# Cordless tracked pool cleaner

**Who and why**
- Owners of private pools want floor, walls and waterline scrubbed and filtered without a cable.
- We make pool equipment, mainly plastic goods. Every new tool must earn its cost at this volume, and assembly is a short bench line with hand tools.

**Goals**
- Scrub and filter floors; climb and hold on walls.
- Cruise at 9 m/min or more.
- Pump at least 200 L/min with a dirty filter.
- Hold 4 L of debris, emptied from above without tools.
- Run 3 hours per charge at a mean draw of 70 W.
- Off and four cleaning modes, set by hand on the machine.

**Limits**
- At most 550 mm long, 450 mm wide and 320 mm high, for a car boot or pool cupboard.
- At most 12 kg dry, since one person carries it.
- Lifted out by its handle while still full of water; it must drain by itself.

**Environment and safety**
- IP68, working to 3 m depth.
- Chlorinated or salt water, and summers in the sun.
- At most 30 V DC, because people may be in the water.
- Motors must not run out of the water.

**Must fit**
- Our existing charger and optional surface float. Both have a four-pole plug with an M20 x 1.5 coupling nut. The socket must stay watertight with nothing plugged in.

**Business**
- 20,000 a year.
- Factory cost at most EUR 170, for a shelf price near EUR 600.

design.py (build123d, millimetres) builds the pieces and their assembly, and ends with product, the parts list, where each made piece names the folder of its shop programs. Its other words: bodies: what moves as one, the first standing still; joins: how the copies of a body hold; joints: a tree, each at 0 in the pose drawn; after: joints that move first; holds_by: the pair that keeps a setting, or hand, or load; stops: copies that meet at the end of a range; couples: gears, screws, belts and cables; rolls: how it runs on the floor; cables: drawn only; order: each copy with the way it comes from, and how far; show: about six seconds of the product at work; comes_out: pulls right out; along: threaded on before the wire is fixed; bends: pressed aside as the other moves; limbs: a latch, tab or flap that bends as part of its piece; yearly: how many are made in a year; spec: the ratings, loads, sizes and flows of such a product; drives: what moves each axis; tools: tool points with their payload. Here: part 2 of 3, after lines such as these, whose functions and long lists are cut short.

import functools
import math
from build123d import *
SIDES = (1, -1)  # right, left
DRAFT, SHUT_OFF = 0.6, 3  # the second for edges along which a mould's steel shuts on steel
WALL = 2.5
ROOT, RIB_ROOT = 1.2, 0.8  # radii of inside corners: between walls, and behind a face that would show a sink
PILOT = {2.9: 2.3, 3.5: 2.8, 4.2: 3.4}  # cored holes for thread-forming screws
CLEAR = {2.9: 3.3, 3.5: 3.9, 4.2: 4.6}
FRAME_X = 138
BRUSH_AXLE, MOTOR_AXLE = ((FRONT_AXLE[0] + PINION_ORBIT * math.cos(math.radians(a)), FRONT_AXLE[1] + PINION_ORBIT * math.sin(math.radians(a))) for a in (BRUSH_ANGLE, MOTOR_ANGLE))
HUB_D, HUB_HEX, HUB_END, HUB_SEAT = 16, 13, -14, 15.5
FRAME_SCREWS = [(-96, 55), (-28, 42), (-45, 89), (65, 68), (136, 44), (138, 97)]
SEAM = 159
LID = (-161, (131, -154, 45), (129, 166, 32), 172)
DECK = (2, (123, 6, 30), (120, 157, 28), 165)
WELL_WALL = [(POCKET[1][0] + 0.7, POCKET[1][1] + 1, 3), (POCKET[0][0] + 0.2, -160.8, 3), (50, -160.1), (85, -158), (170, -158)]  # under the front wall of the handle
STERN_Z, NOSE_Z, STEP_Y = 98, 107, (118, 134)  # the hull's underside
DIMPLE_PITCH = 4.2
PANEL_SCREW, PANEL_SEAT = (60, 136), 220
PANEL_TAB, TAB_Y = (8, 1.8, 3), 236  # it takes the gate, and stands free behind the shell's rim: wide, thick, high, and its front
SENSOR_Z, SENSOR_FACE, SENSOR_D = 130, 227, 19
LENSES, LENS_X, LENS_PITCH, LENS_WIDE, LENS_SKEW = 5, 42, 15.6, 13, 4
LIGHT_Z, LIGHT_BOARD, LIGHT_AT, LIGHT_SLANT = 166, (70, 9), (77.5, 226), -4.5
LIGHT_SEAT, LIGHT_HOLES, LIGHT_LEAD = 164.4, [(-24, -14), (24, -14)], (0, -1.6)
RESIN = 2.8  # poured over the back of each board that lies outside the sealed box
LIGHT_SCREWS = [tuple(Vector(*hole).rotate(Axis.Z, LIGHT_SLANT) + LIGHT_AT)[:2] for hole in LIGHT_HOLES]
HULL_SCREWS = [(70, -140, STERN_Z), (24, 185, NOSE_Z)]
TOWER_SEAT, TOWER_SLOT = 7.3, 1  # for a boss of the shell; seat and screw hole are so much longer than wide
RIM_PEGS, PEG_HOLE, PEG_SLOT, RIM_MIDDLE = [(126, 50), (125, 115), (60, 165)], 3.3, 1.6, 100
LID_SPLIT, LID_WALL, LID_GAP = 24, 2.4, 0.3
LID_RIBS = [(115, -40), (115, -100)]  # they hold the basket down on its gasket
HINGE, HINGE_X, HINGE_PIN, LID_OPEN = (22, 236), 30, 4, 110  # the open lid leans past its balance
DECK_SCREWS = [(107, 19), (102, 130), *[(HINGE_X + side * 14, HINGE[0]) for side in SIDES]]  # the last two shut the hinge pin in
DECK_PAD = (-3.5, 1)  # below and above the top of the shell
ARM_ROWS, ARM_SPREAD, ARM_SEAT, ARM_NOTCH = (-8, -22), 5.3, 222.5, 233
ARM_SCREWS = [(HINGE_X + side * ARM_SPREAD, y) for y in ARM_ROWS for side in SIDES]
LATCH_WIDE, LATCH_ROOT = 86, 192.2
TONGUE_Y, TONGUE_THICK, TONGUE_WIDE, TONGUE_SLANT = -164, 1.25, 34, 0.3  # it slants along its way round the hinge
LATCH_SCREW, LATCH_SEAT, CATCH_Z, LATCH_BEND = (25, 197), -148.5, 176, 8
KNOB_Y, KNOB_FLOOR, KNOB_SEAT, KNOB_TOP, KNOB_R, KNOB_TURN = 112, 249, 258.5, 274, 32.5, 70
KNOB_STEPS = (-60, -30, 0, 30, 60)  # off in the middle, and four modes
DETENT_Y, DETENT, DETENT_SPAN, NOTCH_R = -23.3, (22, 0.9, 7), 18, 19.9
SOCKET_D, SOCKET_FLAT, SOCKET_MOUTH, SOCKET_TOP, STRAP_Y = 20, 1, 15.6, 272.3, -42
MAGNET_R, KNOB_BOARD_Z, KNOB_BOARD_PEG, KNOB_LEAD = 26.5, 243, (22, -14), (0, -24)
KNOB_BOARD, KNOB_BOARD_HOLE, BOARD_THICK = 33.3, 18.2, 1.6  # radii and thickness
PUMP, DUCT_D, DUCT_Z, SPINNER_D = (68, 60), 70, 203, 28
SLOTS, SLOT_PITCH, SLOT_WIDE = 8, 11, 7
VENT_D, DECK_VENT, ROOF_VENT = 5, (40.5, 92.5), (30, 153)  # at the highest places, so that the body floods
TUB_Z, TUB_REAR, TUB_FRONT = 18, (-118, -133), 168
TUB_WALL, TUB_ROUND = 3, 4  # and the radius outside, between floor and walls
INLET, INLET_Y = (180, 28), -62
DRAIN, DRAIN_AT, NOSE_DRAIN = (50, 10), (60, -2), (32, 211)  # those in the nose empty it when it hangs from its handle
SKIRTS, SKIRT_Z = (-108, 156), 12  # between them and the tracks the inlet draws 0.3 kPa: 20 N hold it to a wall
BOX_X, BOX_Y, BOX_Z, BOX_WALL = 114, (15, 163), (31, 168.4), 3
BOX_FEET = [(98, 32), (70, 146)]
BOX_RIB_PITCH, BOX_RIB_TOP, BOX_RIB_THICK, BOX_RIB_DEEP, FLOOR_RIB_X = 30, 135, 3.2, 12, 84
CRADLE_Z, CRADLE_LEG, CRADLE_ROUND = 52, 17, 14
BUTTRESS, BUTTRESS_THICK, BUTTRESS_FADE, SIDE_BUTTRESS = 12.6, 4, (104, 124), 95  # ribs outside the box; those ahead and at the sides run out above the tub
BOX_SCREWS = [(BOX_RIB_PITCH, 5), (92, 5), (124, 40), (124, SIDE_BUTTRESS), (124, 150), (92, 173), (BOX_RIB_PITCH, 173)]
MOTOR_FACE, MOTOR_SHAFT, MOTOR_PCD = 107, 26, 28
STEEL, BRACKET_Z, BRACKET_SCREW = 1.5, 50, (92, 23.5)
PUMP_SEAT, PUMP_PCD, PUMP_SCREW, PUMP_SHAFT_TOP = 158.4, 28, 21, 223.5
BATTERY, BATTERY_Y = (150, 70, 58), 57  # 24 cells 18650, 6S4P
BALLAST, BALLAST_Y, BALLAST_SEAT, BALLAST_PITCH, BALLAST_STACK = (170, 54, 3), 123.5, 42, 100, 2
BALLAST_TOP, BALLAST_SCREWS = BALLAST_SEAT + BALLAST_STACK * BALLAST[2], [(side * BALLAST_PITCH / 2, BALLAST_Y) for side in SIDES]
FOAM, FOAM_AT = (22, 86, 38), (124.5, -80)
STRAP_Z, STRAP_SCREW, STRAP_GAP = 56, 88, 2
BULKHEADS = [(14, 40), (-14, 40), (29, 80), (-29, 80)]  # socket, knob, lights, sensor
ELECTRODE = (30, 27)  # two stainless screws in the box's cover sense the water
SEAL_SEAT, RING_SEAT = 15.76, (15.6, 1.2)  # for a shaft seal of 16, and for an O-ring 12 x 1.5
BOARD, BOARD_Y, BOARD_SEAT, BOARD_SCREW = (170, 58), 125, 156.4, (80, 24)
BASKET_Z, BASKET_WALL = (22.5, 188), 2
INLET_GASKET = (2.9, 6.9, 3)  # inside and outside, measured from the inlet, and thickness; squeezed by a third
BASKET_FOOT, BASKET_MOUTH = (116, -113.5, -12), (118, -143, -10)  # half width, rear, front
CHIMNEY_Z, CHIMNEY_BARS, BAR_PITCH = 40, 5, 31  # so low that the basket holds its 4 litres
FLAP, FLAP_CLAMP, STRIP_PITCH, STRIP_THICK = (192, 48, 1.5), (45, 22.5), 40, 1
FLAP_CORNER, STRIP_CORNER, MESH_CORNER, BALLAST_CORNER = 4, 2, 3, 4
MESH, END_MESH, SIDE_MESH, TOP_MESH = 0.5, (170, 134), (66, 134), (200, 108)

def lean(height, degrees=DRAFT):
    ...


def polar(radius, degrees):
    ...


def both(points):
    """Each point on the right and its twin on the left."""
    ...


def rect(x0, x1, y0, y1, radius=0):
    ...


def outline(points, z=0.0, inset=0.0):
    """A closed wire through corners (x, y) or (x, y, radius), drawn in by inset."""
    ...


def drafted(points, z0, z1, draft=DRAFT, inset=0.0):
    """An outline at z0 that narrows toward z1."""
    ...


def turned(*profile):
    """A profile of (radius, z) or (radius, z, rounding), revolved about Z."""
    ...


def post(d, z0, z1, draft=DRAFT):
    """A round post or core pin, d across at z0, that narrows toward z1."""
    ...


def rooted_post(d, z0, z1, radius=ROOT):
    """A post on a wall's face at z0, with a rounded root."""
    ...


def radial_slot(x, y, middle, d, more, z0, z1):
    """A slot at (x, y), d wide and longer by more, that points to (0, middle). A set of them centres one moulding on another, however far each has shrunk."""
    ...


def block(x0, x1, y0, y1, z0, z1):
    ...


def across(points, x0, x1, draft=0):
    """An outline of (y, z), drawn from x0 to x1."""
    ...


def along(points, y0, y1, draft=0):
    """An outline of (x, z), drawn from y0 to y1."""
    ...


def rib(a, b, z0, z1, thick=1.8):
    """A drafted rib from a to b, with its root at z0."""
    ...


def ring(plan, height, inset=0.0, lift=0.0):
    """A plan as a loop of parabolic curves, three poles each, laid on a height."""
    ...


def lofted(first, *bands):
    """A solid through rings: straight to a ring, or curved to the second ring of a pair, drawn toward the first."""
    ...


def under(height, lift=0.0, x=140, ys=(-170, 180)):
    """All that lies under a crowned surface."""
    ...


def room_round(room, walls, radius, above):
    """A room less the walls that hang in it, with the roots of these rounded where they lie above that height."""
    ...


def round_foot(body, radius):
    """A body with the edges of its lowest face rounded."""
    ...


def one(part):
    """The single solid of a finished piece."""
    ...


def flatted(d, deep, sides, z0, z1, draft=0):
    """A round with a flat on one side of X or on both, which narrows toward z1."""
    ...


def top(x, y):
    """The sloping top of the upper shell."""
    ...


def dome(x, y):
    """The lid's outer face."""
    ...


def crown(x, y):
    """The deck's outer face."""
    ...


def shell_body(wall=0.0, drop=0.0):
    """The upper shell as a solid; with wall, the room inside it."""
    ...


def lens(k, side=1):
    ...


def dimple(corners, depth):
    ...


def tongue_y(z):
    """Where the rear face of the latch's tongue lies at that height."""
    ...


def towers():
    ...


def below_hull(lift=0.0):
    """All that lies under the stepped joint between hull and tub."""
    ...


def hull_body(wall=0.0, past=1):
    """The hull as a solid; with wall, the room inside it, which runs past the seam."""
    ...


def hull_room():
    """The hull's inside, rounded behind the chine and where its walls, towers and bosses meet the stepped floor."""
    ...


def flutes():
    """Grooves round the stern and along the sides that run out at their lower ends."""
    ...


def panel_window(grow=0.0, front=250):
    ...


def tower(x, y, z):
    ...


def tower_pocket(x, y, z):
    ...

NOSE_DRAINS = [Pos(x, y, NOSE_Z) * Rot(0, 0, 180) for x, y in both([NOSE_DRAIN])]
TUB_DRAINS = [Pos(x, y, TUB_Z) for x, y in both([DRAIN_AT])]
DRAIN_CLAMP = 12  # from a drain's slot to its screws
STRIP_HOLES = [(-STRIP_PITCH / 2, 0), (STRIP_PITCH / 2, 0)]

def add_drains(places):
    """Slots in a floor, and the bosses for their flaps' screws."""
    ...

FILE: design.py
@functools.cache
def make_hull():
    inside = hull_body(WALL / 2)
    with BuildPart() as hull:
        add(hull_body())
        add(hull_room(), mode=Mode.SUBTRACT)
        # the wall between the handle's pocket and the filter well, and the pocket's drains
        plans = [[*WELL_WALL, (170, end), (-170, end), *((-x, *rest) for x, *rest in WELL_WALL[::-1])] for end in (-180, -130)]
        wall = (block(-160, 160, -165, -147, STERN_Z, SEAM - 0.2) - [round_foot(drafted(plan, STERN_Z + WALL, SEAM, -DRAFT, 1.33), ROOT) for plan in plans]) & inside
        add(wall - [block(side * 138, side * 170, -170, -150, SEAM - 2.5, SEAM) for side in SIDES])
        with GridLocations(40, 0, 5, 1), Locations((0, -171)):
            add(drafted(rect(-12, 12, -2.5, 2.5, 2), STERN_Z - 1, STERN_Z + 4, 0), mode=Mode.SUBTRACT)
        add_drains(NOSE_DRAINS)
        # screw towers, bosses and the nose panel's lugs
        add([tower(x, y, z) & block(-170, 170, -170, 210, SEAM, z) for x, y, z in towers() if z > SEAM])
        seats = [radial_slot(x, y, PUMP[1], d, TOWER_SLOT, z - deep, z + 1) for x, y, z in towers() for d, deep in ((CLEAR[3.5], 4), (TOWER_SEAT, 1.2))]
        add([tower_pocket(*place) for place in towers()] + seats, mode=Mode.SUBTRACT)
        add([Pos(x, y) * post(PILOT[3.5], z + 12, z) for x, y, z in both(HULL_SCREWS)], mode=Mode.SUBTRACT)
        add([drafted(rect(x - 7, x + 7, PANEL_SEAT - 2.77, PANEL_SEAT + 0.27), NOSE_Z + 2, z + 5) for x, z in both([PANEL_SCREW])])
        add([along([(x - 1.95, z - 1.8, 1.7), (x + 1.95, z - 1.8, 1.7), (x + 2.1, z + 6), (x - 2.1, z + 6)], 215, 225) for x, z in both([PANEL_SCREW])], mode=Mode.SUBTRACT)
        add(drafted([(-132.5, -129.5, 10), (132.5, -129.5, 10), (132.5, 150), (122, 179), (-122, 179), (-132.5, 150)], 90, NOSE_Z + 4, 0), mode=Mode.SUBTRACT)
        add(panel_window(0.2) & block(-130, 130, PANEL_SEAT + 0.6, 250, 100, 170), mode=Mode.SUBTRACT)
        add(flutes(), mode=Mode.SUBTRACT)
    return one(hull.part)


def nose_wall(inset):
    """The hull's outer face, moved back."""
    return Pos(0, -inset) * hull_body()


def funnel(grow=0.0):
    mouth = outline([(-24, 147, 3), (-16, 115.5, 3), (16, 115.5, 3), (24, 147, 3)], -242, -grow)
    throat = outline([(x * 10.5, SENSOR_Z + z * 10.5, 10) for x, z in ((-1, 1), (-1, -1), (1, -1), (1, 1))], -SENSOR_FACE - 1 + grow, -grow)
    return Plane.XZ * Solid.make_loft([mouth, throat], ruled=True)


def make_nose_panel():
    with BuildPart() as panel:
        add((hull_body() & panel_window()) - nose_wall(2.6))
        add((along([(-29, 156, 3), (-19, 113, 5), (19, 113, 5), (29, 156, 3)], 228, 245, 2) & nose_wall(-1.2)) - nose_wall(1))
        for side in SIDES:
            add(along([(side * 37, 146, 7), (side * 29, 114, 2), (side * 108, 114, 6), (side * 114, 146, 2)], 220, 245) - nose_wall(0.6), mode=Mode.SUBTRACT)
        wide, thick, high = PANEL_TAB
        add(across([(TAB_Y - thick, SEAM - 4), (TAB_Y + 1, SEAM - 2), (TAB_Y + 1, SEAM), (TAB_Y, SEAM), (TAB_Y, SEAM + high), (TAB_Y - thick, SEAM + high)], -wide / 2, wide / 2))
        add(funnel(2.2) & nose_wall(1))
        fillet(panel.edges(Select.NEW), RIB_ROOT)
        add(funnel(), mode=Mode.SUBTRACT)
        with Locations(Plane.XZ * Pos(0, SENSOR_Z)):
            add(post(SENSOR_D + 5, -SENSOR_FACE, -SENSOR_FACE + 8, 1))
            add(post(SENSOR_D + 0.06, -SENSOR_FACE - 2, -SENSOR_FACE + 9, -0.8), mode=Mode.SUBTRACT)
        for x, z in both([PANEL_SCREW]):
            add(Plane.XZ * Pos(x, z) * post(7, -PANEL_SEAT, -240, -1) & nose_wall(1.3))
            add(Plane.XZ * Pos(x, z) * post(PILOT[3.5], -PANEL_SEAT, -PANEL_SEAT - 11.2), mode=Mode.SUBTRACT)
    return one(panel.part)


def lens_rooms(wall=1.4):
    return [drafted(lens(k), LIGHT_Z - 1, 195, inset=wall - 0.1) & (Pos(0, 0, 0.3 - 1.8 * wall) * shell_body()) for k in range(LENSES)]


def light_place(side=1):
    return Pos(side * LIGHT_AT[0], LIGHT_AT[1]) * Rot(0, 0, side * LIGHT_SLANT)


LIGHT_PLAN = rect(-LIGHT_BOARD[0] / 2, LIGHT_BOARD[0] / 2, -LIGHT_BOARD[1] / 2, LIGHT_BOARD[1] / 2, 2)
LIGHT_BACK = LIGHT_SEAT - BOARD_THICK


def light_well():
    """The room for a light board and its resin."""
    return drafted(LIGHT_PLAN, LIGHT_SEAT, LIGHT_BACK - RESIN - 0.4, -DRAFT, -0.15)


@functools.cache
def make_right_light():
    """Five hollow lenses on a strip, and under them a cup in which the board is potted."""
    front = [lens(LENSES - 1)[1][:2], lens(0)[0][:2]]
    behind_nose = rect(-45, 45, -15, LIGHT_BOARD[1] / 2 + 1.5)
    with BuildPart() as cup:
        add(drafted(LIGHT_PLAN, LIGHT_Z, LIGHT_Z + 1, 0, -1.8 - RIB_ROOT))
        add(drafted(LIGHT_PLAN, LIGHT_Z + 0.5, LIGHT_BACK - RESIN - 0.4, DRAFT, -1.6))
        fillet(cup.edges(Select.NEW), RIB_ROOT)
        add(drafted(behind_nose, LIGHT_Z, 150) + drafted(behind_nose, LIGHT_Z, LIGHT_Z + 2, 0), mode=Mode.INTERSECT)
    with BuildPart() as light:
        add(drafted([(LENS_X - 7, 206, 2), (front[0][0] + 1, 206, 2), (front[0][0] + 1, front[0][1] + 0.9), (LENS_X + 38, lens(2)[0][1] + 0.8), (LENS_X - 7, front[1][1] + 1)], LIGHT_Z, LIGHT_Z + 2, 0))
        add([drafted(lens(k), LIGHT_Z + 1, 195, inset=-0.1) & (Pos(0, 0, 0.3) * shell_body()) for k in range(LENSES)])
        fillet(light.edges(Select.NEW), 0.5)
        with Locations(light_place()):
            add(cup)
            add([light_well(), drafted(LIGHT_PLAN, LIGHT_SEAT, LIGHT_Z, 0, 0.6)], mode=Mode.SUBTRACT)
        add([room & (light_place() * drafted(LIGHT_PLAN, LIGHT_Z, 195, DRAFT, 0.6)) for room in lens_rooms()], mode=Mode.SUBTRACT)
        with Locations(*LIGHT_SCREWS):
            add(post(CLEAR[2.9], LIGHT_Z, LIGHT_Z + 2, 0), mode=Mode.SUBTRACT)
    return one(light.part)


def make_left_light():
    return one(mirror(make_right_light(), Plane.YZ))


@functools.cache
def lid_body(wall=0.0):
    return lofted(ring(LID, top, wall, -bool(wall)), ring(LID, top, wall + 0.08, 1.9), ring(LID, top, wall + 12, 30)) & under(dome, -wall)


def deck_gap():
    return lofted(ring(DECK, 205, -LID_GAP - 0.1), ring(DECK, 260, -LID_GAP))


def latch_notches():
    foot = 3.4 + lean(11.3, SHUT_OFF)
    return [along([(x - foot, z - 8), (x + foot, z - 8), (x + 3.4, z + 3.3, 3.2), (x - 3.4, z + 3.3, 3.2)], -162, LATCH_SEAT - 5) for x, z in both([LATCH_SCREW])]


def lid_dimples(side_band=27, rear_band=50):
    """The same triangles round the lid's sides and rear, fading toward its middle."""
    dimples = []
    for row in range(22):
        for column in range(-29, 30):
            x, y, way = column * DIMPLE_PITCH, -147 + row * 6.6, 1 if (row + column) % 2 else -1
            fade = 1 - math.hypot(max(1 - (124 - abs(x)) / side_band, 0), max(1 - (y + 149) / rear_band, 0))
            if 0 < fade < 0.95 and not (abs(x) < LATCH_WIDE / 2 + 4 and row < 2):
                spots = [(x + dx * (1 - 0.5 * fade), y + way * dy * (1 - 0.5 * fade)) for dx, dy in ((-2.8, -2.3), (2.8, -2.3), (0, 2.7))]
                dimples.append(dimple([Vector(u, v, dome(u, v)) for u, v in spots], 0.8 - 0.3 * fade))
    return dimples


def make_lid():
    inside = lid_body(LID_WALL / 2)
    with BuildPart() as lid:
        add(lid_body())
        bosses = [Pos(x, y) * post(6, ARM_SEAT, 240, -DRAFT) for x, y in both(ARM_SCREWS)]
        room = one(lid_body(LID_WALL))
        room = room.fillet(ROOT, room.faces().filter_by(GeomType.PLANE, reverse=True).sort_by(SortBy.AREA)[-1].edges())
        add([room_round(room, bosses, RIB_ROOT, ARM_SEAT), deck_gap(), block(-140, 140, LID_SPLIT, 180, 200, 260)], mode=Mode.SUBTRACT)
        for x, y in both(ARM_SCREWS):
            add(Pos(x, y) * post(PILOT[2.9], ARM_SEAT, dome(x, y) - 1.5), mode=Mode.SUBTRACT)
        for x, z in both([LATCH_SCREW]):
            add(drafted(rect(x - 6, x + 6, LATCH_SEAT + 0.03, LATCH_SEAT + 2.17), z - 3.2, 210, -DRAFT) & inside)
            add(along([(x - 1.8, z - 5), (x + 1.8, z - 5), (x + 1.65, z + 1.6, 1.5), (x - 1.65, z + 1.6, 1.5)], LATCH_SEAT - 1, LATCH_SEAT + 3), mode=Mode.SUBTRACT)
        add([rib((x - 5, y), (x + 5, y), 222, BASKET_Z[1] + COVER_RIM, 2) & under(dome, -LID_WALL / 2) for x, y in both(LID_RIBS)])
        add(latch_notches() + lid_dimples(), mode=Mode.SUBTRACT)
    return one(lid.part)


def rim_dimples():
    """One row of the lid's triangles runs on round the deck."""
    line, dimples = Wire([Edge.make_bezier(*curve) for curve in ring(DECK, 0, -2.7)]), []
    count = 2 * round(line.length / DIMPLE_PITCH / 2)
    for k in range(count):
        spot, run = line @ (k / count), line % (k / count)
        out = Vector(run.Y, -run.X) * (-1) ** k
        if spot.Y > LID_SPLIT + 5:
            dimples.append(dimple([Vector(p.X, p.Y, dome(p.X, p.Y)) for p in (spot - run * 1.5 - out, spot + run * 1.5 - out, spot + out * 1.2)], 0.5))
    return dimples


def make_deck_rim():
    """The fixed part of the clear border, round the deck."""
    with BuildPart() as rim:
        add(lid_body())
        add([lid_body(LID_WALL), deck_gap(), block(-140, 140, -170, LID_SPLIT + 0.5, 180, 260)], mode=Mode.SUBTRACT)
        add(rim_dimples(), mode=Mode.SUBTRACT)
        add([Pos(x, y) * post(2.88, top(x, y) - 4, dome(x, y) - 1, -0.9) for x, y in both(RIM_PEGS)])
    return one(rim.part)


TONGUE_TIP = CATCH_Z - 7


def latch_hollow():
    """All that lies ahead of the middle of the latch's plate and tongue."""
    middle = TONGUE_Y + TONGUE_THICK / 2
    return across([(tongue_y(150) + TONGUE_THICK / 2, 150), (-100, 150), (-100, 260), (-142, 260), (-142, 207.2), (-147.8, 206.3), (-157.2, 202.9), (middle, LATCH_ROOT + 0.4), (middle, LATCH_ROOT)], -100, 100)


def make_latch():
    """Its tongue hangs in the pocket, outside the filter well. A finger presses the tip ahead, and the hook leaves the catch."""
    half, hook = LATCH_WIDE / 2, CATCH_Z - 0.3
    rear = [(tongue_y(z) - out, z) for z, out in ((LATCH_ROOT, 0), (hook, 0), (hook, 2.05), (hook - 0.8, 2.2), (hook - 4.5, 0), (TONGUE_TIP, 0))]
    with BuildPart() as latch:
        add(plate := across([(TONGUE_Y, LATCH_ROOT), (TONGUE_Y, LATCH_ROOT + 1.5), (-158.2, 203.8, 4), (-148, 207.4, 6), (-142, 208.3), (-142, 206.1), (-147.5, 205.2, 4), (-156.6, 202.1, 2), (TONGUE_Y + 2, LATCH_ROOT)], -half, half))
        add(along(rect(6 - half, half - 6, 195, 202.6, 2.5), -165, -150) - Pos(0, 0.45) * plate, mode=Mode.SUBTRACT)
        add(along([(-half + 2.5, LATCH_ROOT - 1), (half - 2.5, LATCH_ROOT - 1), (half, 195, 3), (half, 202.5, 4), (half - 9, 209), (9 - half, 209), (-half, 202.5, 4), (-half, 195, 3)], -165, -138), mode=Mode.INTERSECT)
        add(across(rear + [(tongue_y(z) + TONGUE_THICK, z) for z in (TONGUE_TIP, LATCH_ROOT)], -TONGUE_WIDE / 2, TONGUE_WIDE / 2))
        for x, z in both([LATCH_SCREW]):
            add(Plane.XZ * Pos(x, z) * post(5.8, -LATCH_SEAT, 164, -1) & latch_hollow())
            add(along([(x - 3.65, LATCH_ROOT + 0.2), (x + 3.65, LATCH_ROOT + 0.2), (x + 3.4, z), (x - 3.4, z)], -163, -156, 1) & latch_hollow())  # it fills the lid's notch
            add(Plane.XZ * Pos(x, z) * post(PILOT[2.9], -LATCH_SEAT, 157.6), mode=Mode.SUBTRACT)
    return one(latch.part)


ARM_RADII, ARM_THICK, SPOKE_WIDE = (20.5, 29.5), 4.4, 10

def make_hinge_arm():
    """A gooseneck about its pin at the origin, X forward, Y up. Its spoke meets the deck's notch when the lid is open."""
    seat, stop, (inner, outer) = ARM_SEAT - HINGE[1], Vector(6.4 - HINGE[0], ARM_NOTCH - HINGE[1]), ARM_RADII
    spoke = math.degrees(math.atan2(stop.Y, stop.X) + math.asin(SPOKE_WIDE / 2 / stop.length)) + 360 + LID_OPEN
    toe, reach = ARM_ROWS[1] - HINGE[0] - 4.5, outer - SPOKE_WIDE / 2 - 0.2
    with BuildPart() as arm:
        with BuildSketch():
            Circle(outer)
            Circle(inner, mode=Mode.SUBTRACT)
            Polygon((0, seat - 1), (-40, seat - 1), (-40, -40), polar(45, spoke), polar(15, spoke), align=None, mode=Mode.INTERSECT)
            Polygon((-20, seat - 1), (toe + 1, seat - 1), (toe + 1, seat - 5), (-17, seat - 10), align=None)
            with Locations(Rot(0, 0, spoke) * Pos(reach / 2, 0)):
                SlotCenterToCenter(reach, SPOKE_WIDE)
        extrude(amount=ARM_THICK / 2, both=True)
        for side in SIDES:
            add([post(SPOKE_WIDE + 1, 0, side * 4, 1), drafted(rect(toe, -20.5, seat - WALL, seat), 0, side * 8.5, 0.8, -lean(ARM_SPREAD, 0.8))])
        for side, x in ((side, y - HINGE[0]) for side in SIDES for y in ARM_ROWS):
            mouth, root = side * 10, side * (ARM_SPREAD - 1.65)
            add(along([(x - 1.6, root, 1.5), (x + 1.6, root, 1.5), (x + 1.8, mouth), (x - 1.8, mouth)], seat - 3, seat + 1), mode=Mode.SUBTRACT)
        Cylinder(HINGE_PIN / 2 + 0.1, 10, mode=Mode.SUBTRACT)
    return one(arm.part)


DECK_WALL = 3


def deck_flank(wall):
    inset = wall * 0.8
    return lofted(ring(DECK, top, inset - 0.4, -bool(wall)), ring(DECK, dome, inset, -0.5 - wall * 0.4), (ring(DECK, crown, 9 + inset * 0.7, -0.8 - wall * 0.9), ring(DECK, crown, 20, 1.2 - wall)), ring(DECK, 268, 22))


@functools.cache
def deck_body(wall=0.0):
    return deck_flank(wall) & under(crown, -wall)


def ducts(d, draft):
    return [Pos(x, y) * post(d, DUCT_Z, 262, draft) for x, y in both([PUMP])]


def deck_room():
    """The room under the deck, round the ducts and the knob's well; their roots and the crease of its flank are rounded."""
    walls = [*ducts(DUCT_D + 4.8, -DRAFT), Pos(0, KNOB_Y) * post(2 * KNOB_R + 6.4, TROUGH_Z, 262, -DRAFT)]
    flank = deck_flank(DECK_WALL)
    crease = [edge for edge in flank.edges() if all(abs(end.Z - dome(end.X, end.Y)) < 2 for end in edge.vertices())]
    return room_round(under(crown, -DECK_WALL), walls, ROOT, TROUGH_Z) & flank.fillet(DECK_WALL, crease)


def grille():
    """The slots of both outlets: shallow grooves that break through over the ducts, round a ring for each impeller's spinner."""
    slots = []
    for k in range(-1, SLOTS):
        x = PUMP[0] + (k - (SLOTS - 1) / 2) * SLOT_PITCH
        ends = {-1: (22, 72), 0: (22, 78), 1: (22, 97), SLOTS - 1: (28, 98)}.get(k, (22, 106))
        slots += [drafted(rect(side * x - SLOT_WIDE / 2, side * x + SLOT_WIDE / 2, *ends, 2), 232, 265, -DRAFT) for side in SIDES]
    return list(Compound(slots).cut(*[Pos(x, y) * post(SPINNER_D + 8, 230, 266, 1) for x, y in both([PUMP])]).solids())


def outlets():
    bores = [Pos(x, y) * post(DUCT_D - 0.8, 230, 266, 0) for x, y in both([PUMP])]
    eyes = [Pos(x, y) * post(SPINNER_D + 2.4, 240, 266, -1) for x, y in both([PUMP])]
    return eyes + [part for slot in grille() for bore in bores if (part := slot & bore)]


def deck_lines():
    """The seam round the grilles, and the ticks and arcs by which the knob is read."""
    field = [(-113, 18, 14), (113, 18, 14), (113, 111, 26), (-113, 111, 26)]
    seam = drafted(field, 238, 262, 0) - [drafted(field, 238, 262, 0, 1), Pos(0, KNOB_Y) * post(2 * KNOB_R + 9, 238, 262, 0)]
    arcs = (post(77, 245, 262, 0) - post(75, 245, 262, 0)) & Compound([drafted([(0, 0), polar(60, 90 + side * 14), polar(60, 90 + side * 76)], 245, 262, 0) for side in SIDES])
    ticks = [Rot(0, 0, turn) * block(-0.5, 0.5, 35.8, 45 if turn else 39.5, 245, 262) for turn in KNOB_STEPS]
    return [*seam.solids(), *(Pos(0, KNOB_Y) * Compound(list(arcs.solids())).fuse(*ticks)).solids()]


def flatted_hole(z0, z1):
    """For the socket's thread, whose flat keeps socket and collar from turning."""
    return flatted(SOCKET_D + 0.4, SOCKET_FLAT + 0.05, [1], z0, z1)


KNOB_BOARD_BACK = KNOB_BOARD_Z - BOARD_THICK
TROUGH_Z = KNOB_BOARD_BACK - RESIN - 0.4


def knob_trough():
    """The room for the knob board and its resin."""
    inner, outer, taper = KNOB_BOARD_HOLE - 0.15, KNOB_BOARD + 0.15, lean(KNOB_BOARD_Z - TROUGH_Z)
    return turned((inner, KNOB_BOARD_Z), (outer, KNOB_BOARD_Z), (outer + taper, TROUGH_Z), (inner - taper, TROUGH_Z))


def knob_well():
    return turned((0, 280), (0, KNOB_SEAT), (17.2, KNOB_SEAT), (17.8, KNOB_SEAT - 0.6), (18, KNOB_FLOOR, 0.5), (KNOB_R + 1, KNOB_FLOOR, ROOT), (KNOB_R + 1.6, 280))


def arm_notches():
    return [drafted(rect(x - 2.5, x + 2.5, 2, 9), ARM_NOTCH, 210, -SHUT_OFF) for x in (HINGE_X, -HINGE_X)]


MAGNET_BOSS, STOP_THICK = 9, 3.6
KNOB_STOP = KNOB_TURN + math.degrees(math.asin((MAGNET_BOSS + STOP_THICK) / 2 / MAGNET_R))


@functools.cache
def make_deck():
    inside, slots = deck_body(DECK_WALL * 0.6), grille()
    with BuildPart() as deck:
        add(deck_body())
        add([duct & under(crown, -2.2) for duct in ducts(DUCT_D + 4.8, -DRAFT)])
        add([deck_room(), *(bore & under(crown, -DECK_WALL) for bore in ducts(DUCT_D + 0.9, DRAFT))], mode=Mode.SUBTRACT)
        add([Pos(x, y) * post(VENT_D, 250, 260, 0) for x, y in both([DECK_VENT])], mode=Mode.SUBTRACT)
        add(Pos(0, KNOB_Y + STRAP_Y) * block(-4.2, 4.2, -1, 1, 250, 260), mode=Mode.SUBTRACT)
        # the knob's well with its spigot, stops and the seats of its detent spring; under it the trough for the knob board
        with Locations((0, KNOB_Y)):
            add(post(40, KNOB_FLOOR, KNOB_SEAT, 0))
            add([knob_well(), turned((0, TROUGH_Z), (15.9, TROUGH_Z), (15.65, KNOB_SEAT - WALL, ROOT), (0, KNOB_SEAT - WALL)), flatted_hole(KNOB_SEAT - WALL, KNOB_SEAT)], mode=Mode.SUBTRACT)
            add([knob_trough(), turned((18.6, KNOB_BOARD_Z), (32.9, KNOB_BOARD_Z), (32.8, KNOB_FLOOR - WALL, ROOT), (18.7, KNOB_FLOOR - WALL, ROOT))], mode=Mode.SUBTRACT)
            add([rib(polar(21.8, 90 + side * KNOB_STOP), polar(28.6, 90 + side * KNOB_STOP), KNOB_FLOOR - 1, KNOB_FLOOR + 4, STOP_THICK) for side in SIDES])
            for side in SIDES:
                add(drafted(rect(side * DETENT_SPAN / 2, side * (DETENT[0] / 2 + 1.6), DETENT_Y - 2.2, DETENT_Y + 2.2), KNOB_FLOOR, KNOB_FLOOR + 5))
            add(drafted(rect(-DETENT[0] / 2 - 0.2, DETENT[0] / 2 + 0.2, DETENT_Y - DETENT[1] / 2, DETENT_Y + DETENT[1] / 2 + 0.3), KNOB_FLOOR, KNOB_FLOOR + 5, -DRAFT), mode=Mode.SUBTRACT)
            with Locations(*both([KNOB_BOARD_PEG])):
                add(post(3.1, KNOB_FLOOR - 1, KNOB_BOARD_BACK))
        # bosses, and forks and notches for the lid's hinge
        add([Pos(x, y) * post(7, top(x, y) + DECK_PAD[1], 260, -DRAFT) & inside for x, y in both(DECK_SCREWS)])
        add([Pos(x, y) * post(PILOT[3.5], top(x, y) + DECK_PAD[1], 260) & deck_body(DECK_WALL * 0.9) for x, y in both(DECK_SCREWS)], mode=Mode.SUBTRACT)
        for x in (HINGE_X, -HINGE_X):
            add([drafted(rect(x + dx - 1.1, x + dx + 1.1, HINGE[0] - 5, HINGE[0] + 5), HINGE[1] - 4, 255, -DRAFT) & inside for dx in (-5.6, 5.6)])
            add(across([(HINGE[0] - 2.25, HINGE[1] - 5), (HINGE[0] + 2.25, HINGE[1] - 5), (HINGE[0] + 2.1, HINGE[1] + 2.1, 2), (HINGE[0] - 2.1, HINGE[1] + 2.1, 2)], x - 8, x + 8), mode=Mode.SUBTRACT)
        add(arm_notches(), mode=Mode.SUBTRACT)
        # grilles, seam and ticks
        add(list(Compound(slots).cut(under(crown, -1.2)).solids()), mode=Mode.SUBTRACT)
        add(outlets(), mode=Mode.SUBTRACT)
        add(list(Compound(deck_lines()).cut(Pos(0, 0, -0.4) * deck_body()).solids()), mode=Mode.SUBTRACT)
    return one(deck.part)


KNOB_FOOT = KNOB_FLOOR + 1


def knob_room():
    """The knob's inside, out to the middle of its walls."""
    return turned((0, KNOB_FOOT), (KNOB_R - 1.6, KNOB_FOOT), (KNOB_R - 5.4, KNOB_TOP - 1.6), (23.5, KNOB_TOP - 1.6), (23.3, KNOB_SEAT - 1), (0, KNOB_SEAT - 1))


def make_knob():
    """The mode selector round the socket, about its own axis. Its magnet works the reed switches under the deck."""
    with BuildPart() as knob:
        add(turned((KNOB_R, KNOB_FOOT), (KNOB_R - 3.5, KNOB_TOP, 3), (22.5, KNOB_TOP), (22.3, KNOB_SEAT), (18.25, KNOB_SEAT), (18.4, KNOB_FLOOR + 0.3), (20.2, KNOB_FLOOR + 0.3), (20.6, KNOB_FLOOR + 1), (20.8, KNOB_SEAT - 2.2),
                   (24.4, KNOB_SEAT - 2.2), (24.6, KNOB_TOP - 2.4), (KNOB_R - 6, KNOB_TOP - 2.4), (KNOB_R - 2.8, KNOB_FOOT)))
        with PolarLocations(0, 12, 15):
            add(Pos(KNOB_R + 3.6, 0, KNOB_FOOT + 7) * Rot(0, -13, 0) * Solid.make_cylinder(4.5, 22), mode=Mode.SUBTRACT)
        add(across([(KNOB_R - 1.5, KNOB_FOOT), (KNOB_R + 0.3, KNOB_FOOT), (KNOB_R - 2, KNOB_TOP + 0.3, 2), (23.5, KNOB_TOP + 0.3), (23.5, KNOB_TOP - 1), (KNOB_R - 5, KNOB_TOP - 1)], -3, 3)
            & drafted(rect(-2.3, 2.3, 0, 40), KNOB_FOOT, KNOB_TOP + 1, 1))  # pointer
        add([Rot(0, 0, -90 - turn) * drafted([(NOTCH_R, 0), (NOTCH_R + 1.5, -1.5), (NOTCH_R + 1.5, 1.5)], KNOB_FLOOR, KNOB_SEAT - 2.2) for turn in KNOB_STEPS], mode=Mode.SUBTRACT)
        add((Pos(0, MAGNET_R) * post(MAGNET_BOSS, KNOB_FOOT, KNOB_TOP, -DRAFT)) & knob_room())
        with Locations((0, MAGNET_R)):
            add([post(6.12, KNOB_FOOT, KNOB_FOOT + 3, 0), post(4.2, KNOB_FOOT, KNOB_TOP - 4.5)], mode=Mode.SUBTRACT)
    return one(knob.part)


def make_detent_spring():
    """A leaf on two seats; its nose clicks into the notches of the knob with 8 N, and 0.3 N m turn the knob on. About its own middle."""
    long, thick, high = DETENT
    nose = -NOTCH_R - DETENT_Y + 0.15
    with BuildPart() as spring:
        with BuildSketch():
            Rectangle(long, thick)
            add(Face(outline([(-1.2, 0), (1.2, 0), (1.2, nose - 1.2), (0, nose, 0.5), (-1.2, nose - 1.2)])))
        extrude(amount=high / 2, both=True)
    return one(spring.part)


COLLAR_FLOOR, COLLAR_TOP = KNOB_SEAT + 2.2, KNOB_TOP + 0.8


def make_socket_collar():
    """It holds the knob down, and the tether's coupling nut goes into it."""
    with BuildPart() as collar:
        add(turned((0, KNOB_SEAT), (21.4, KNOB_SEAT), (21.8, KNOB_SEAT + 0.4), (22, COLLAR_TOP), (19.3, COLLAR_TOP), (19.1, COLLAR_FLOOR, ROOT), (0, COLLAR_FLOOR)))
        add(flatted_hole(KNOB_SEAT, COLLAR_FLOOR), mode=Mode.SUBTRACT)
    return one(collar.part)


STRAP_THICK, STRAP_TOP = 1.5, 280


def strap_line(offset=0.0):
    """The corners (y, z, radius) of the cap's strap, from the cap over the knob to the deck; offset: outward from its middle."""
    return [(-17.4 + offset, COLLAR_TOP - 1, 0), (-20.4 + 0.55 * offset, STRAP_TOP - STRAP_THICK / 2 + offset, 4 + offset), (-37.4 - 0.8 * offset, STRAP_TOP - STRAP_THICK / 2 + offset, 13 + offset),
            (STRAP_Y - offset, 259, 0), (STRAP_Y - offset, crown(0, KNOB_Y + STRAP_Y) - DECK_WALL - 0.1, 0)]


def make_socket_cap():
    """A soft stopper on a strap. It seals in the socket's mouth when no charger or tether is in it, and the water's pressure pushes it home."""
    mouth, (y, z, r) = SOCKET_MOUTH / 2, strap_line()[-1]
    with BuildPart() as cap:
        add(turned((0, SOCKET_TOP), (5.4, SOCKET_TOP), (5.6, SOCKET_TOP - 6), (mouth - 0.6, SOCKET_TOP - 6), (mouth + 0.35, SOCKET_TOP - 4.5), (mouth + 0.35, SOCKET_TOP), (18.9, SOCKET_TOP), (18.9, COLLAR_TOP - 0.2),
                   (18, COLLAR_TOP + 0.2), (0, COLLAR_TOP + 0.4)))
        barb = [(y - 1.8, z), (y - 0.5, z - 4.5), (y + 0.5, z - 4.5), (y + 1.8, z)]
        add(across(strap_line(STRAP_THICK / 2) + barb + strap_line(-STRAP_THICK / 2)[::-1], -4, 4))
    return one(cap.part)


def make_foam():
    """A float beside the basket, with its top at z = 0 against the shell's roof."""
    wide, long, high = FOAM
    with BuildPart() as foam:
        add(Solid.make_loft([outline(rect(0, x, -long / 2, long / 2, 4), z, lean(high + z, 1)) for x, z in ((wide, -high), (wide, -high / 2), (wide - 10, 0))], ruled=True))
    return one(foam.part)


# ---------------------------------------------------------------- tub, motor box, pumps and basket


def tub_body(wall=0.0):
    """Its sides are square, for the side frames; with wall, the room inside it."""
    plan = lambda rear, front, side: [(-side, rear + wall, 14 - wall), (side, rear + wall, 14 - wall), (side, front - wall, 24 - wall), (-side, front - wall, 24 - wall)]
    floor = outline(plan(TUB_REAR[0], TUB_FRONT, FRAME_X - wall * 1.15), TUB_Z + wall * WALL / TUB_WALL)
    return round_foot(Solid.make_loft([floor, outline(plan(TUB_REAR[1], TUB_FRONT + 1.5, FRAME_X - wall * 0.85), NOSE_Z + bool(wall))], ruled=True), TUB_ROUND - wall * WALL / TUB_WALL)


def tub_wall_x(z):
    """Where the inside of the tub's side wall lies at that height."""
    return FRAME_X - TUB_WALL * (1.15 - 0.3 * (z - TUB_Z - WALL) / (NOSE_Z + 1 - TUB_Z - WALL))


def tub_side_holes(side):
    holes = [(*p, CLEAR[3.5]) for p in FRAME_SCREWS] + [(*MOTOR_AXLE, HUB_D + 4.4)]
    return [Plane.YZ * Pos(y, z) * post(d, side * 130, side * 140, 0) for y, z, d in holes]


def inlet(grow, z0, z1, draft=1):
    return drafted(rect(-INLET[0] / 2, INLET[0] / 2, INLET_Y - INLET[1] / 2, INLET_Y + INLET[1] / 2, 8), z0, z1, draft, -grow)


def tub_flange(plan, z):
    """A ledge for the hull, with its top at z and a rounded root."""
    collar = tub_body() + block(-150, 150, -160, 200, z - TUB_WALL, NOSE_Z + 1)
    (root,) = collar.faces().filter_by(Plane.XY).sort_by(Axis.Z)[1].inner_wires()
    return collar.fillet(TUB_WALL / 2, root.edges()) & drafted(plan, z, z - 2 * TUB_WALL, 0)


SPIGOT_Z = BASKET_Z[0] + 6  # under the bars across the basket's chimney


@functools.cache
def make_tub():
    floor = TUB_Z + WALL
    with BuildPart() as tub:
        add(tub_body())
        add([tub_flange(rect(-112, 112, -141.5, -125, 4), STERN_Z), tub_flange([(-136.5, 140), (136.5, 140), (136.5, 150), (125, 182, 4), (-125, 182, 4), (-136.5, 150)], NOSE_Z)])
        for x, y, z in both(HULL_SCREWS):
            add(drafted(rect(x - 7, x + 7, y - 7, y + 7, 5), z, z - 3, 0))
            add(Pos(x, y) * post(CLEAR[3.5], z, z - 3, 0), mode=Mode.SUBTRACT)
        add(tub_body(TUB_WALL), mode=Mode.SUBTRACT)
        add(below_hull(), mode=Mode.INTERSECT)
        add(inlet(2.4, floor, SPIGOT_Z))
        fillet(tub.faces().filter_by(Plane.XY).sort_by(Axis.Z)[1].inner_wires()[0].edges(), ROOT)
        add(inlet(0, TUB_Z, SPIGOT_Z, DRAFT), mode=Mode.SUBTRACT)
        fillet(tub.faces().sort_by(Axis.Z)[0].inner_wires()[0].edges(), ROOT + WALL)
        add([rib((side * 104, -102), (side * 104, -22), floor, BASKET_Z[0]) for side in SIDES])  # the basket stands on these
        add([rib((-132, y), (132, y), TUB_Z + 1, SKIRT_Z, 2.2) for y in SKIRTS])
        add_drains(TUB_DRAINS)
        with Locations(*both(BOX_FEET)):
            add(turned((4.2, floor), (6, floor), (5.9, floor + 2.5), (4.6, floor + 2.5)))
            add(post(CLEAR[3.5], TUB_Z, floor, 0), mode=Mode.SUBTRACT)
        add([rib((x, BOX_Y[0] + 3), (x, TUB_FRONT - 1.5), floor, floor + 6) for x, y in both([(14, 0), (42, 0), (112, 0)])])
        add([hole for side in SIDES for hole in tub_side_holes(side)], mode=Mode.SUBTRACT)
    return one(tub.part)


def make_drain_flap():
    """Suction holds it shut; the water's weight bends it open when the cleaner is lifted out."""
    with BuildPart() as flap:
        with BuildSketch():
            with Locations((0, 4)):
                RectangleRounded(DRAIN[0] + 10, 28, FLAP_CORNER)
            with Locations((0, DRAIN_CLAMP)), Locations(*STRIP_HOLES):
                Circle(CLEAR[2.9] / 2, mode=Mode.SUBTRACT)
        extrude(amount=FLAP[2])
    return one(flap.part)


def make_flap_strip():
    with BuildPart() as strip:
        with BuildSketch():
            RectangleRounded(DRAIN[0] + 6, 10, STRIP_CORNER)
            with Locations(*STRIP_HOLES):
                Circle(CLEAR[2.9] / 2, mode=Mode.SUBTRACT)
        extrude(amount=STRIP_THICK)
    return one(strip.part)


def inlet_plan(grow):
    return rect(-INLET[0] / 2 - grow, INLET[0] / 2 + grow, -INLET[1] / 2 - grow, INLET[1] / 2 + grow, 8 + grow)


def make_inlet_gasket():
    """Soft closed-cell foam, stuck round the inlet; the lid presses the basket on it."""
    inside, outside, thick = INLET_GASKET
    with BuildPart() as gasket:
        with BuildSketch():
            add(Face(outline(inlet_plan(outside)), [outline(inlet_plan(inside))]))
        extrude(amount=thick)
    return one(gasket.part)


BOX_PLAN = rect(-BOX_X, BOX_X, *BOX_Y, 14)
BOX_FLOOR, GASKET_Z, GASKET_D = BOX_Z[0] + BOX_WALL, BOX_Z[1] - 2.4, 3
BOX_ROUND = 1.5 * BOX_WALL  # outside, between floor and walls
BOX_FLARE = lean(BOX_Z[1] - BOX_Z[0])
FLANGE = -BOX_FLARE - 13.6
SEAL_X = BOX_X + 3.5  # floor of the shaft seal's seat
SHAFT_BUSH = (12, 5)  # behind the seal, in a seat from the same core pin: it keeps the shaft in the seal's middle


def box_room(wall=BOX_WALL):
    return round_foot(drafted(BOX_PLAN, BOX_Z[0] + wall, BOX_Z[1] + 1, -DRAFT, wall), BOX_ROUND - wall)


def bracket_screws():
    return both([(BRACKET_SCREW[0], MOTOR_AXLE[0] + side * BRACKET_SCREW[1]) for side in SIDES])


def box_rib(a, b, z0, z1, thick=BOX_RIB_THICK):
    """A drafted rib of the box with plane faces, from a to b and thickest at z0."""
    run = Vector(*b) - Vector(*a)
    return Plane(Vector(*a, z0) + run / 2, x_dir=run, z_dir=(0, 0, z1 - z0)) * Solid.extrude_taper(Face.make_rect(run.length, thick), (0, 0, abs(z1 - z0)), DRAFT)


def buttress(foot, thick):
    """A rib outside a wall of the box, from the flange down to foot; X points outward."""
    return box_rib((-BOX_WALL, 0), (BUTTRESS, 0), GASKET_Z - WALL, foot, thick)


def box_core(stations):
    """The box's hollow, less its ribs, its posts and the battery's cradle, whose front rises along both side walls and keeps the shafts' seats square."""
    rear, front = BATTERY_Y - BATTERY[1] / 2 - RIB_ROOT, BATTERY_Y + BATTERY[1] / 2 + RIB_ROOT
    cradle, edge = front + BOX_RIB_THICK / 2, BOX_X - CRADLE_LEG
    saddle = along([(-edge, CRADLE_Z, CRADLE_ROUND), (edge, CRADLE_Z, CRADLE_ROUND), (edge + 2, BOX_Z[1]), (-edge - 2, BOX_Z[1])], *BOX_Y)
    web = box_rib((-BOX_X, cradle), (BOX_X, cradle), BOX_FLOOR - 1, BOX_RIB_TOP) - saddle
    ribs = [at * box_rib((0, a), (0, b), BOX_FLOOR - 1, BOX_RIB_TOP) for at in stations for a, b in ((BOX_Y[0], rear), (BOX_Y[1] - BOX_RIB_DEEP, BOX_Y[1]))]
    cheeks = [box_rib((x, 16), (x, front + 1), BOX_FLOOR, BOX_FLOOR + 10, 2.2) for x, y in both([(BATTERY[0] / 2 + 1.5, 0)])]
    rails = [box_rib((-80, BALLAST_Y + dy), (80, BALLAST_Y + dy), BOX_FLOOR - 1, BALLAST_SEAT, 2.2) for dy in (-18, 18)]
    seats = ((bracket_screws(), BRACKET_Z, BOX_FLOOR), (both([(STRAP_SCREW, BATTERY_Y)]), STRAP_Z, BOX_FLOOR), (BALLAST_SCREWS, BALLAST_SEAT, BOX_FLOOR - 0.5))
    with BuildPart(mode=Mode.PRIVATE) as core:
        add(room_round(box_room(), [web, *ribs], RIB_ROOT, 0))
        add(cheeks + rails + [Pos(place) * rooted_post(7.8, BOX_FLOOR, seat) for places, seat, end in seats for place in places], mode=Mode.SUBTRACT)
        add([Pos(place) * post(PILOT[3.5], seat, end) for places, seat, end in seats for place in places])
    return one(core.part)


@functools.cache
def make_motor_box():
    bush, keel, (fade, full) = SHAFT_BUSH[0] / 2 - 0.02, BOX_Z[0] - 9, BUTTRESS_FADE
    stations = GridLocations(BOX_RIB_PITCH, 0, 5, 1).locations
    core = box_core(stations)
    short = buttress(fade, BOX_RIB_THICK) & along([(0, fade), (BUTTRESS, full), (BUTTRESS + 1, GASKET_Z), (0, GASKET_Z)], -3, 3)
    with BuildPart() as box:
        add(round_foot(drafted(BOX_PLAN, *BOX_Z, -DRAFT), BOX_ROUND))
        add(Solid.make_loft([outline(BOX_PLAN, GASKET_Z - 3.2, 0), outline(BOX_PLAN, GASKET_Z - 2.8, FLANGE), outline(BOX_PLAN, GASKET_Z, FLANGE)], ruled=True))
        fillet(box.edges(Select.NEW).filter_by_position(Axis.Z, GASKET_Z - 4, GASKET_Z - 2), BOX_WALL / 2)
        add(drafted(BOX_PLAN, GASKET_Z, BOX_Z[1], 0, -BOX_FLARE - 5.4) - drafted(BOX_PLAN, GASKET_Z, BOX_Z[1], 0, -BOX_FLARE - 3.8))
        for side in SIDES:
            with Locations(Plane((0, *MOTOR_AXLE), x_dir=(0, 1, 0), z_dir=(side, 0, 0))):
                add(post(23.6, BOX_X - 1, SEAL_X + 8))
                fillet(box.edges(Select.NEW), ROOT)
                add(turned((0, BOX_X - 6), (4.6, BOX_X - 6), (4.6, SEAL_X - SHAFT_BUSH[1]), (bush, SEAL_X - SHAFT_BUSH[1]), (bush, SEAL_X - 0.4), (bush + 0.4, SEAL_X), (SEAL_SEAT / 2, SEAL_X), (SEAL_SEAT / 2, SEAL_X + 4.5),
                           (8.4, SEAL_X + 5), (9.8, SEAL_X + 5), (9.83, SEAL_X + 7.3), (10.5, SEAL_X + 8), (0, SEAL_X + 8)), mode=Mode.SUBTRACT)
        with Locations(*both(BOX_FEET)):
            add(post(7.8, BOX_Z[0], TUB_Z + WALL))
            add(post(PILOT[3.5], TUB_Z + WALL, BOX_Z[0] + 1), mode=Mode.SUBTRACT)
        # ribs against the pressure of 3.6 m of water, in line from flange to flange
        pair = (Location((0, BOX_Y[0]), -90) * buttress(keel, BUTTRESS_THICK), Location((0, BOX_Y[1]), 90) * short)
        add([at * each for at in stations for each in pair] + [Location((side * BOX_X, SIDE_BUTTRESS), 90 - 90 * side) * short for side in SIDES])
        fillet(box.edges(Select.NEW), RIB_ROOT)
        add([at * box_rib((0, BOX_Y[0] + 0.6), (0, BOX_Y[1] - 0.6), BOX_FLOOR, keel, 2.2) for at in stations]
            + [box_rib((side * FLOOR_RIB_X, BOX_Y[0] + 5), (side * FLOOR_RIB_X, BOX_Y[1] - 5), BOX_Z[0] + 1, keel, 2.2) for side in SIDES])
        with Locations(*both(BOX_SCREWS)):
            add([post(7.4, GASKET_Z, BOX_Z[1], 0), rooted_post(7.4, GASKET_Z - 2.8, BOX_Z[1] - 14, RIB_ROOT)])
        add([core] + [Pos(place) * post(PILOT[3.5], BOX_Z[1], BOX_Z[1] - 12) for place in both(BOX_SCREWS)], mode=Mode.SUBTRACT)
    return one(box.part)


COVER_TOP = BOX_Z[1] + 3


def pump_plate_screws():
    return [(x + dx * PUMP_SCREW, y + dy * PUMP_SCREW) for x, y in both([PUMP]) for dx in SIDES for dy in SIDES]


def board_screws():
    return both([(BOARD_SCREW[0], BOARD_Y + side * BOARD_SCREW[1]) for side in SIDES])


@functools.cache
def make_box_cover():
    with BuildPart() as cover:
        add(drafted(BOX_PLAN, BOX_Z[1], COVER_TOP, 0, FLANGE))
        add([rib((-116, y), (116, y), COVER_TOP, COVER_TOP + 13, 2.2) for y in (16, 100, 162)] + [rib((x, 16), (x, 162), COVER_TOP, COVER_TOP + 12.5, 2.2) for x in (-112, -84, -45, 0, 45, 84, 112)])
        add([rib((-95, y), (95, y), BOX_Z[1], BOX_Z[1] - 3, 2) for y in (BOX_Y[0] + 3, BOX_Y[1] - 3)] + [rib((x, 35), (x, 143), BOX_Z[1], BOX_Z[1] - 3, 2) for x, y in both([(BOX_X - 3, 0)])])
        with Locations(*both([PUMP])):
            add(post(22, COVER_TOP, COVER_TOP + 5))
            add(turned((0, BOX_Z[1]), (3.6, BOX_Z[1]), (3.6, COVER_TOP), (SEAL_SEAT / 2, COVER_TOP), (SEAL_SEAT / 2, COVER_TOP + 4.5), (8.4, COVER_TOP + 5), (0, COVER_TOP + 5)), mode=Mode.SUBTRACT)
            add(post(PUMP_PILOT + 4.4, BOX_Z[1], PUMP_SEAT + 0.5))  # it centres the motor's pilot under the seal
            add([post(PUMP_PILOT + 0.25, PUMP_SEAT + 0.5, BOX_Z[1]), post(PUMP_PILOT + 1.3, PUMP_SEAT + 0.5, PUMP_SEAT + 1.5, 45)], mode=Mode.SUBTRACT)
        for places, seat in ((pump_plate_screws(), PUMP_SEAT), (board_screws(), BOARD_SEAT)):
            with Locations(*places):
                add(post(6.4, BOX_Z[1], seat))
                add(post(PILOT[2.9], seat, BOX_Z[1]), mode=Mode.SUBTRACT)
        with Locations((0, BOARD_Y - 14)), GridLocations(40, 0, 3, 1):  # behind the board's plugs
            add(post(3.4, BOX_Z[1], BOARD_SEAT, 1))
        for places, d in ((both(BOX_SCREWS), CLEAR[3.5]), (BULKHEADS, 12.2), (both([ELECTRODE]), 4.2)):
            with Locations(*places):
                add(post(d, BOX_Z[1], COVER_TOP, 0), mode=Mode.SUBTRACT)
        with Locations(*BULKHEADS):
            add(post(RING_SEAT[0], COVER_TOP, COVER_TOP - RING_SEAT[1], 0), mode=Mode.SUBTRACT)
    return one(cover.part)


BRACKET_WIDE, BRACKET_TOP, BRACKET_FOOT = 42, 20, (-21, -6, 29)  # foot: inner end, shoulder, half width
MOTOR_PILOT = 22
MOTOR_SLOT = [(9, -1.7), (MOTOR_PCD / 2 + 1.7, -1.7, 1.6), (MOTOR_PCD / 2 + 1.7, 1.7, 1.6), (9, 1.7)]  # a screw lies too near the pilot for a hole of its own


def make_motor_bracket():
    """It takes the motor's torque and weight, and gives enough to let the box's bush centre the shaft. About the motor's face: X along its shaft, Z up."""
    low = BRACKET_Z - MOTOR_AXLE[1]
    end, shoulder, half = BRACKET_FOOT
    with BuildPart() as bracket:
        add(along([(0, BRACKET_TOP), (STEEL, BRACKET_TOP), (STEEL, low, 2 * STEEL), (shoulder, low), (shoulder, low + STEEL), (0, low + STEEL, STEEL)], -BRACKET_WIDE / 2, BRACKET_WIDE / 2))
        add(drafted(rect(end, shoulder, -half, half, 2), low, low + STEEL, 0))
        with BuildSketch(Plane.YZ):
            Circle(MOTOR_PILOT / 2 + 0.1)
            with PolarLocations(0, 4, 45):
                add(Face(outline(MOTOR_SLOT)))
        extrude(amount=STEEL, mode=Mode.SUBTRACT)
        with Locations(*[(BRACKET_SCREW[0] - MOTOR_FACE, side * BRACKET_SCREW[1], low) for side in SIDES]):
            Cylinder(CLEAR[3.5] / 2, 6, mode=Mode.SUBTRACT)
    return one(bracket.part)


def make_ballast():
    with BuildPart() as plate:
        with BuildSketch():
            RectangleRounded(*BALLAST[:2], BALLAST_CORNER)
            with GridLocations(BALLAST_PITCH, 0, 2, 1):
                Circle(2.25, mode=Mode.SUBTRACT)
        extrude(amount=BALLAST[2])
    return one(plate.part)


PUMP_PLATE, PUMP_PLATE_CORNER, PUMP_PILOT = 52, 4, 17


def make_pump_plate():
    with BuildPart() as plate:
        with BuildSketch():
            RectangleRounded(PUMP_PLATE, PUMP_PLATE, PUMP_PLATE_CORNER)
            Circle(PUMP_PILOT / 2 + 0.1, mode=Mode.SUBTRACT)
            with PolarLocations(PUMP_PCD / 2, 4):
                Circle(1.7, mode=Mode.SUBTRACT)
            with GridLocations(2 * PUMP_SCREW, 2 * PUMP_SCREW, 2, 2):
                Circle(CLEAR[2.9] / 2, mode=Mode.SUBTRACT)
        extrude(amount=STEEL)
    return one(plate.part)


STRAP_WIDE, STRAP_LEG, STRAP_END = 20, BATTERY[0] / 2 + 2, STRAP_SCREW + 7
STRAP_HIGH = BOX_FLOOR + BATTERY[2] + STRAP_GAP - STRAP_Z

def make_battery_strap():
    """A hat of steel strip; its feet stand on z = 0."""
    half = [(STRAP_LEG + STEEL, STRAP_HIGH + STEEL, 2 * STEEL), (STRAP_LEG + STEEL, STEEL, STEEL), (STRAP_END, STEEL, 0), (STRAP_END, 0, 0), (STRAP_LEG, 0, 2 * STEEL), (STRAP_LEG, STRAP_HIGH, STEEL)]
    with BuildPart() as strap:
        add(along(half + [(-x, z, r) for x, z, r in half[::-1]], -STRAP_WIDE / 2, STRAP_WIDE / 2))
        with GridLocations(2 * STRAP_SCREW, 0, 2, 1):
            Cylinder(CLEAR[3.5] / 2, 4, mode=Mode.SUBTRACT)
    return one(strap.part)


PAD, PAD_X, PAD_CORNER = (24, 20, 3), 56, 2  # squeezed by a third, near the legs of the strap


def make_battery_pad():
    with BuildPart() as pad:
        with BuildSketch():
            RectangleRounded(*PAD[:2], PAD_CORNER)
        extrude(amount=PAD[2])
    return one(pad.part)


BLADES, BLADE_SWEEP, BLADE_PITCH, BLADE_R = 3, 96, 28, DUCT_D / 2 - 1.2  # two give 230 L/min through a dirty filter, at 2340 rpm and 0.09 N m


def blade(low, high, inner=12.8, outer=BLADE_R, past=0, splay=0):
    """A left-hand screw surface, which lifts the water as it turns about +Z; from low to high about its middle. splay: the angle at which its ends lean out downward."""
    sections = []
    for k in range(7):
        angle = (k / 6 - 0.5) * (BLADE_SWEEP + 2 * past)
        z, ahead = -BLADE_PITCH * angle / 360, Vector(*polar(k / 3 - 1, angle + 90))
        sections.append(Wire.make_polygon([Vector(*polar(r, angle), z + dz) + ahead * lean(high - dz, splay) for r, dz in ((inner, low), (outer, low), (outer, high), (inner, high))]))
    return Solid.make_loft(sections)


def make_impeller():
    """About the tip of its 6 mm shaft with a flat."""
    with BuildPart() as impeller:
        add(turned((SPINNER_D / 2 + 0.2, -9), (SPINNER_D / 2 - 0.3, 25, 8), (6.8, 31, 3), (4.1, 31), (3.7, 3), (1.7, 3), (1.7, 0), (0, 0), (0, -10), (5.5, -10), (5.8, 2), (6.25, 28.4, RIB_ROOT), (11.4, 24, 5), (11.9, -9)))
        with PolarLocations(0, BLADES):
            add(blade(-25, 0, 13, 16, 1, SHUT_OFF) & post(SPINNER_D + 0.5, -9, 9, -1))  # under a blade the hub is drafted the other way
            add(blade(-1.1, 1.1))
        fillet([edge for edge in impeller.edges(Select.NEW) if edge.length > 5], 1)
        add(flatted(6.04, 0.5, [1], 0, -10, -0.8), mode=Mode.SUBTRACT)
    return one(impeller.part)


def basket_plan(half, rear, front, radius):
    return [(-half, rear, radius), (half, rear, radius), (half, front, 10), (-half, front, 10)]


BASKET_RIM = basket_plan(*BASKET_MOUTH, 28)
BASKET_Y, HOOK_X, HOOK_WIDE, HOOK_LONG = -74, 49, 14, 12  # hooks, cross ribs and the handle's posts lie in line
HOOKS = [(side * HOOK_X, rim, way) for side in SIDES for rim, way in ((BASKET_MOUTH[1], -1), (BASKET_MOUTH[2], 1))]  # x, the rim's y, the way out
COVER_PLATE, COVER_RIM, COVER_POST, COVER_SKIRT = 2.4, 7.4, 14.4, 7  # heights from the basket's mouth
HANDLE, HANDLE_TOP = (146, 30, 6.5), 214
FLAP_SCREWS = [(x + dx, y) for x, y in both([FLAP_CLAMP]) for dx, dy in STRIP_HOLES]
BASKET_SIDES = [((0, -1, 0), END_MESH, 4), ((0, 1, 0), END_MESH, 4), ((1, 0, 0), SIDE_MESH, 2), ((-1, 0, 0), SIDE_MESH, 2)]  # way out, mesh, columns of windows


def basket_body(wall=0.0):
    return Solid.make_loft([outline(basket_plan(*BASKET_FOOT, 18), BASKET_Z[0] + wall, wall), outline(BASKET_RIM, BASKET_Z[1] + 0.01 * wall, wall)], ruled=True)


def basket_walls():
    """The inner faces of the basket's four walls, as planes at their middles with Z inward: rear, front, right, left."""
    faces = [f for f in basket_body(BASKET_WALL).faces() if f.area > 8000 and abs(f.normal_at().Z) < 0.5]
    walls = []
    for way in (Vector(side[0]) for side in BASKET_SIDES):
        face = max(faces, key=lambda f: f.normal_at().dot(way))
        walls.append(Plane(face.center() + (0, 5 * abs(way.X)), x_dir=face.normal_at().cross(Vector(0, 0, 1)), z_dir=-face.normal_at()))
    return walls


def flap_seat(wall=0.0):
    """A hollow ledge ahead of the chimney, to which the flap is clamped."""
    return drafted(rect(12 - FLAP[0] / 2, FLAP[0] / 2 - 12, INLET_Y + 17.2, INLET_Y + 28, 3), BASKET_Z[0] + (not wall), CHIMNEY_Z - wall, 1, wall)


@functools.cache
def make_basket():
    """4 litres. Ribs under its rim take the cover's hooks, and bars across its chimney carry the flap."""
    floor, mouth = BASKET_Z
    with BuildPart() as basket:
        add(basket_body())
        add(drafted(BASKET_RIM, mouth - 2.4, mouth, 0, -2))
        add([rib((x + dx, rim - way * 4), (x + dx, rim + way * 1.9), mouth - 1, mouth - HOOK_LONG) for x, rim, way in HOOKS for dx in (-4.5, 0, 4.5)])
        add(basket_body(BASKET_WALL), mode=Mode.SUBTRACT)
        add([inlet(5, floor + 1, CHIMNEY_Z), flap_seat()])
        add([inlet(2.9, floor, CHIMNEY_Z), flap_seat(BASKET_WALL)], mode=Mode.SUBTRACT)
        with GridLocations(BAR_PITCH, 0, CHIMNEY_BARS, 1):
            add(rib((0, INLET_Y - 17.5), (0, INLET_Y + 17.5), CHIMNEY_Z, CHIMNEY_Z - 9, 2))
        with Locations((0, INLET_Y)), Locations(*FLAP_SCREWS):
            add(drafted(rect(-3, 3, -4, 4), CHIMNEY_Z - 1, CHIMNEY_Z - 9.6))
            add(post(PILOT[2.9], CHIMNEY_Z, CHIMNEY_Z - 8), mode=Mode.SUBTRACT)
        for wall, (way, (wide, high), columns) in zip(basket_walls(), BASKET_SIDES):
            dx, dy = (wide - 4) / columns, (high - 4) / 2
            with BuildSketch(wall) as windows:
                with GridLocations(dx, dy, columns, 2):
                    RectangleRounded(dx - 6, dy - 6, 3)
            extrude(windows.sketch, amount=4, dir=way, both=True, mode=Mode.SUBTRACT)
    return one(basket.part)


def make_inlet_flap():
    """The flow lifts it; at rest it lies on the basket's chimney and keeps the dirt in."""
    with BuildPart() as flap:
        with BuildSketch():
            with Locations((0, 4.5)):
                RectangleRounded(*FLAP[:2], FLAP_CORNER)
            with Locations(*FLAP_SCREWS):
                Circle(CLEAR[2.9] / 2, mode=Mode.SUBTRACT)
        extrude(amount=FLAP[2])
    return one(flap.part)


def handle_post(wall=0.0):
    """With wall, the room inside it for the screw's head."""
    return post(13 - 2 * wall, BASKET_Z[1], BASKET_Z[1] + COVER_POST - wall, 1)


def hook_lane(x, rim, way, out, z):
    """The way of the steel that forms a hook's barb, from the cover's underside up or down to z. The hook narrows with it."""
    return drafted(rect(x - HOOK_WIDE / 2, x + HOOK_WIDE / 2, rim - way * 0.2, rim + way * out), BASKET_Z[1], z, -DRAFT if z > BASKET_Z[1] else SHUT_OFF)
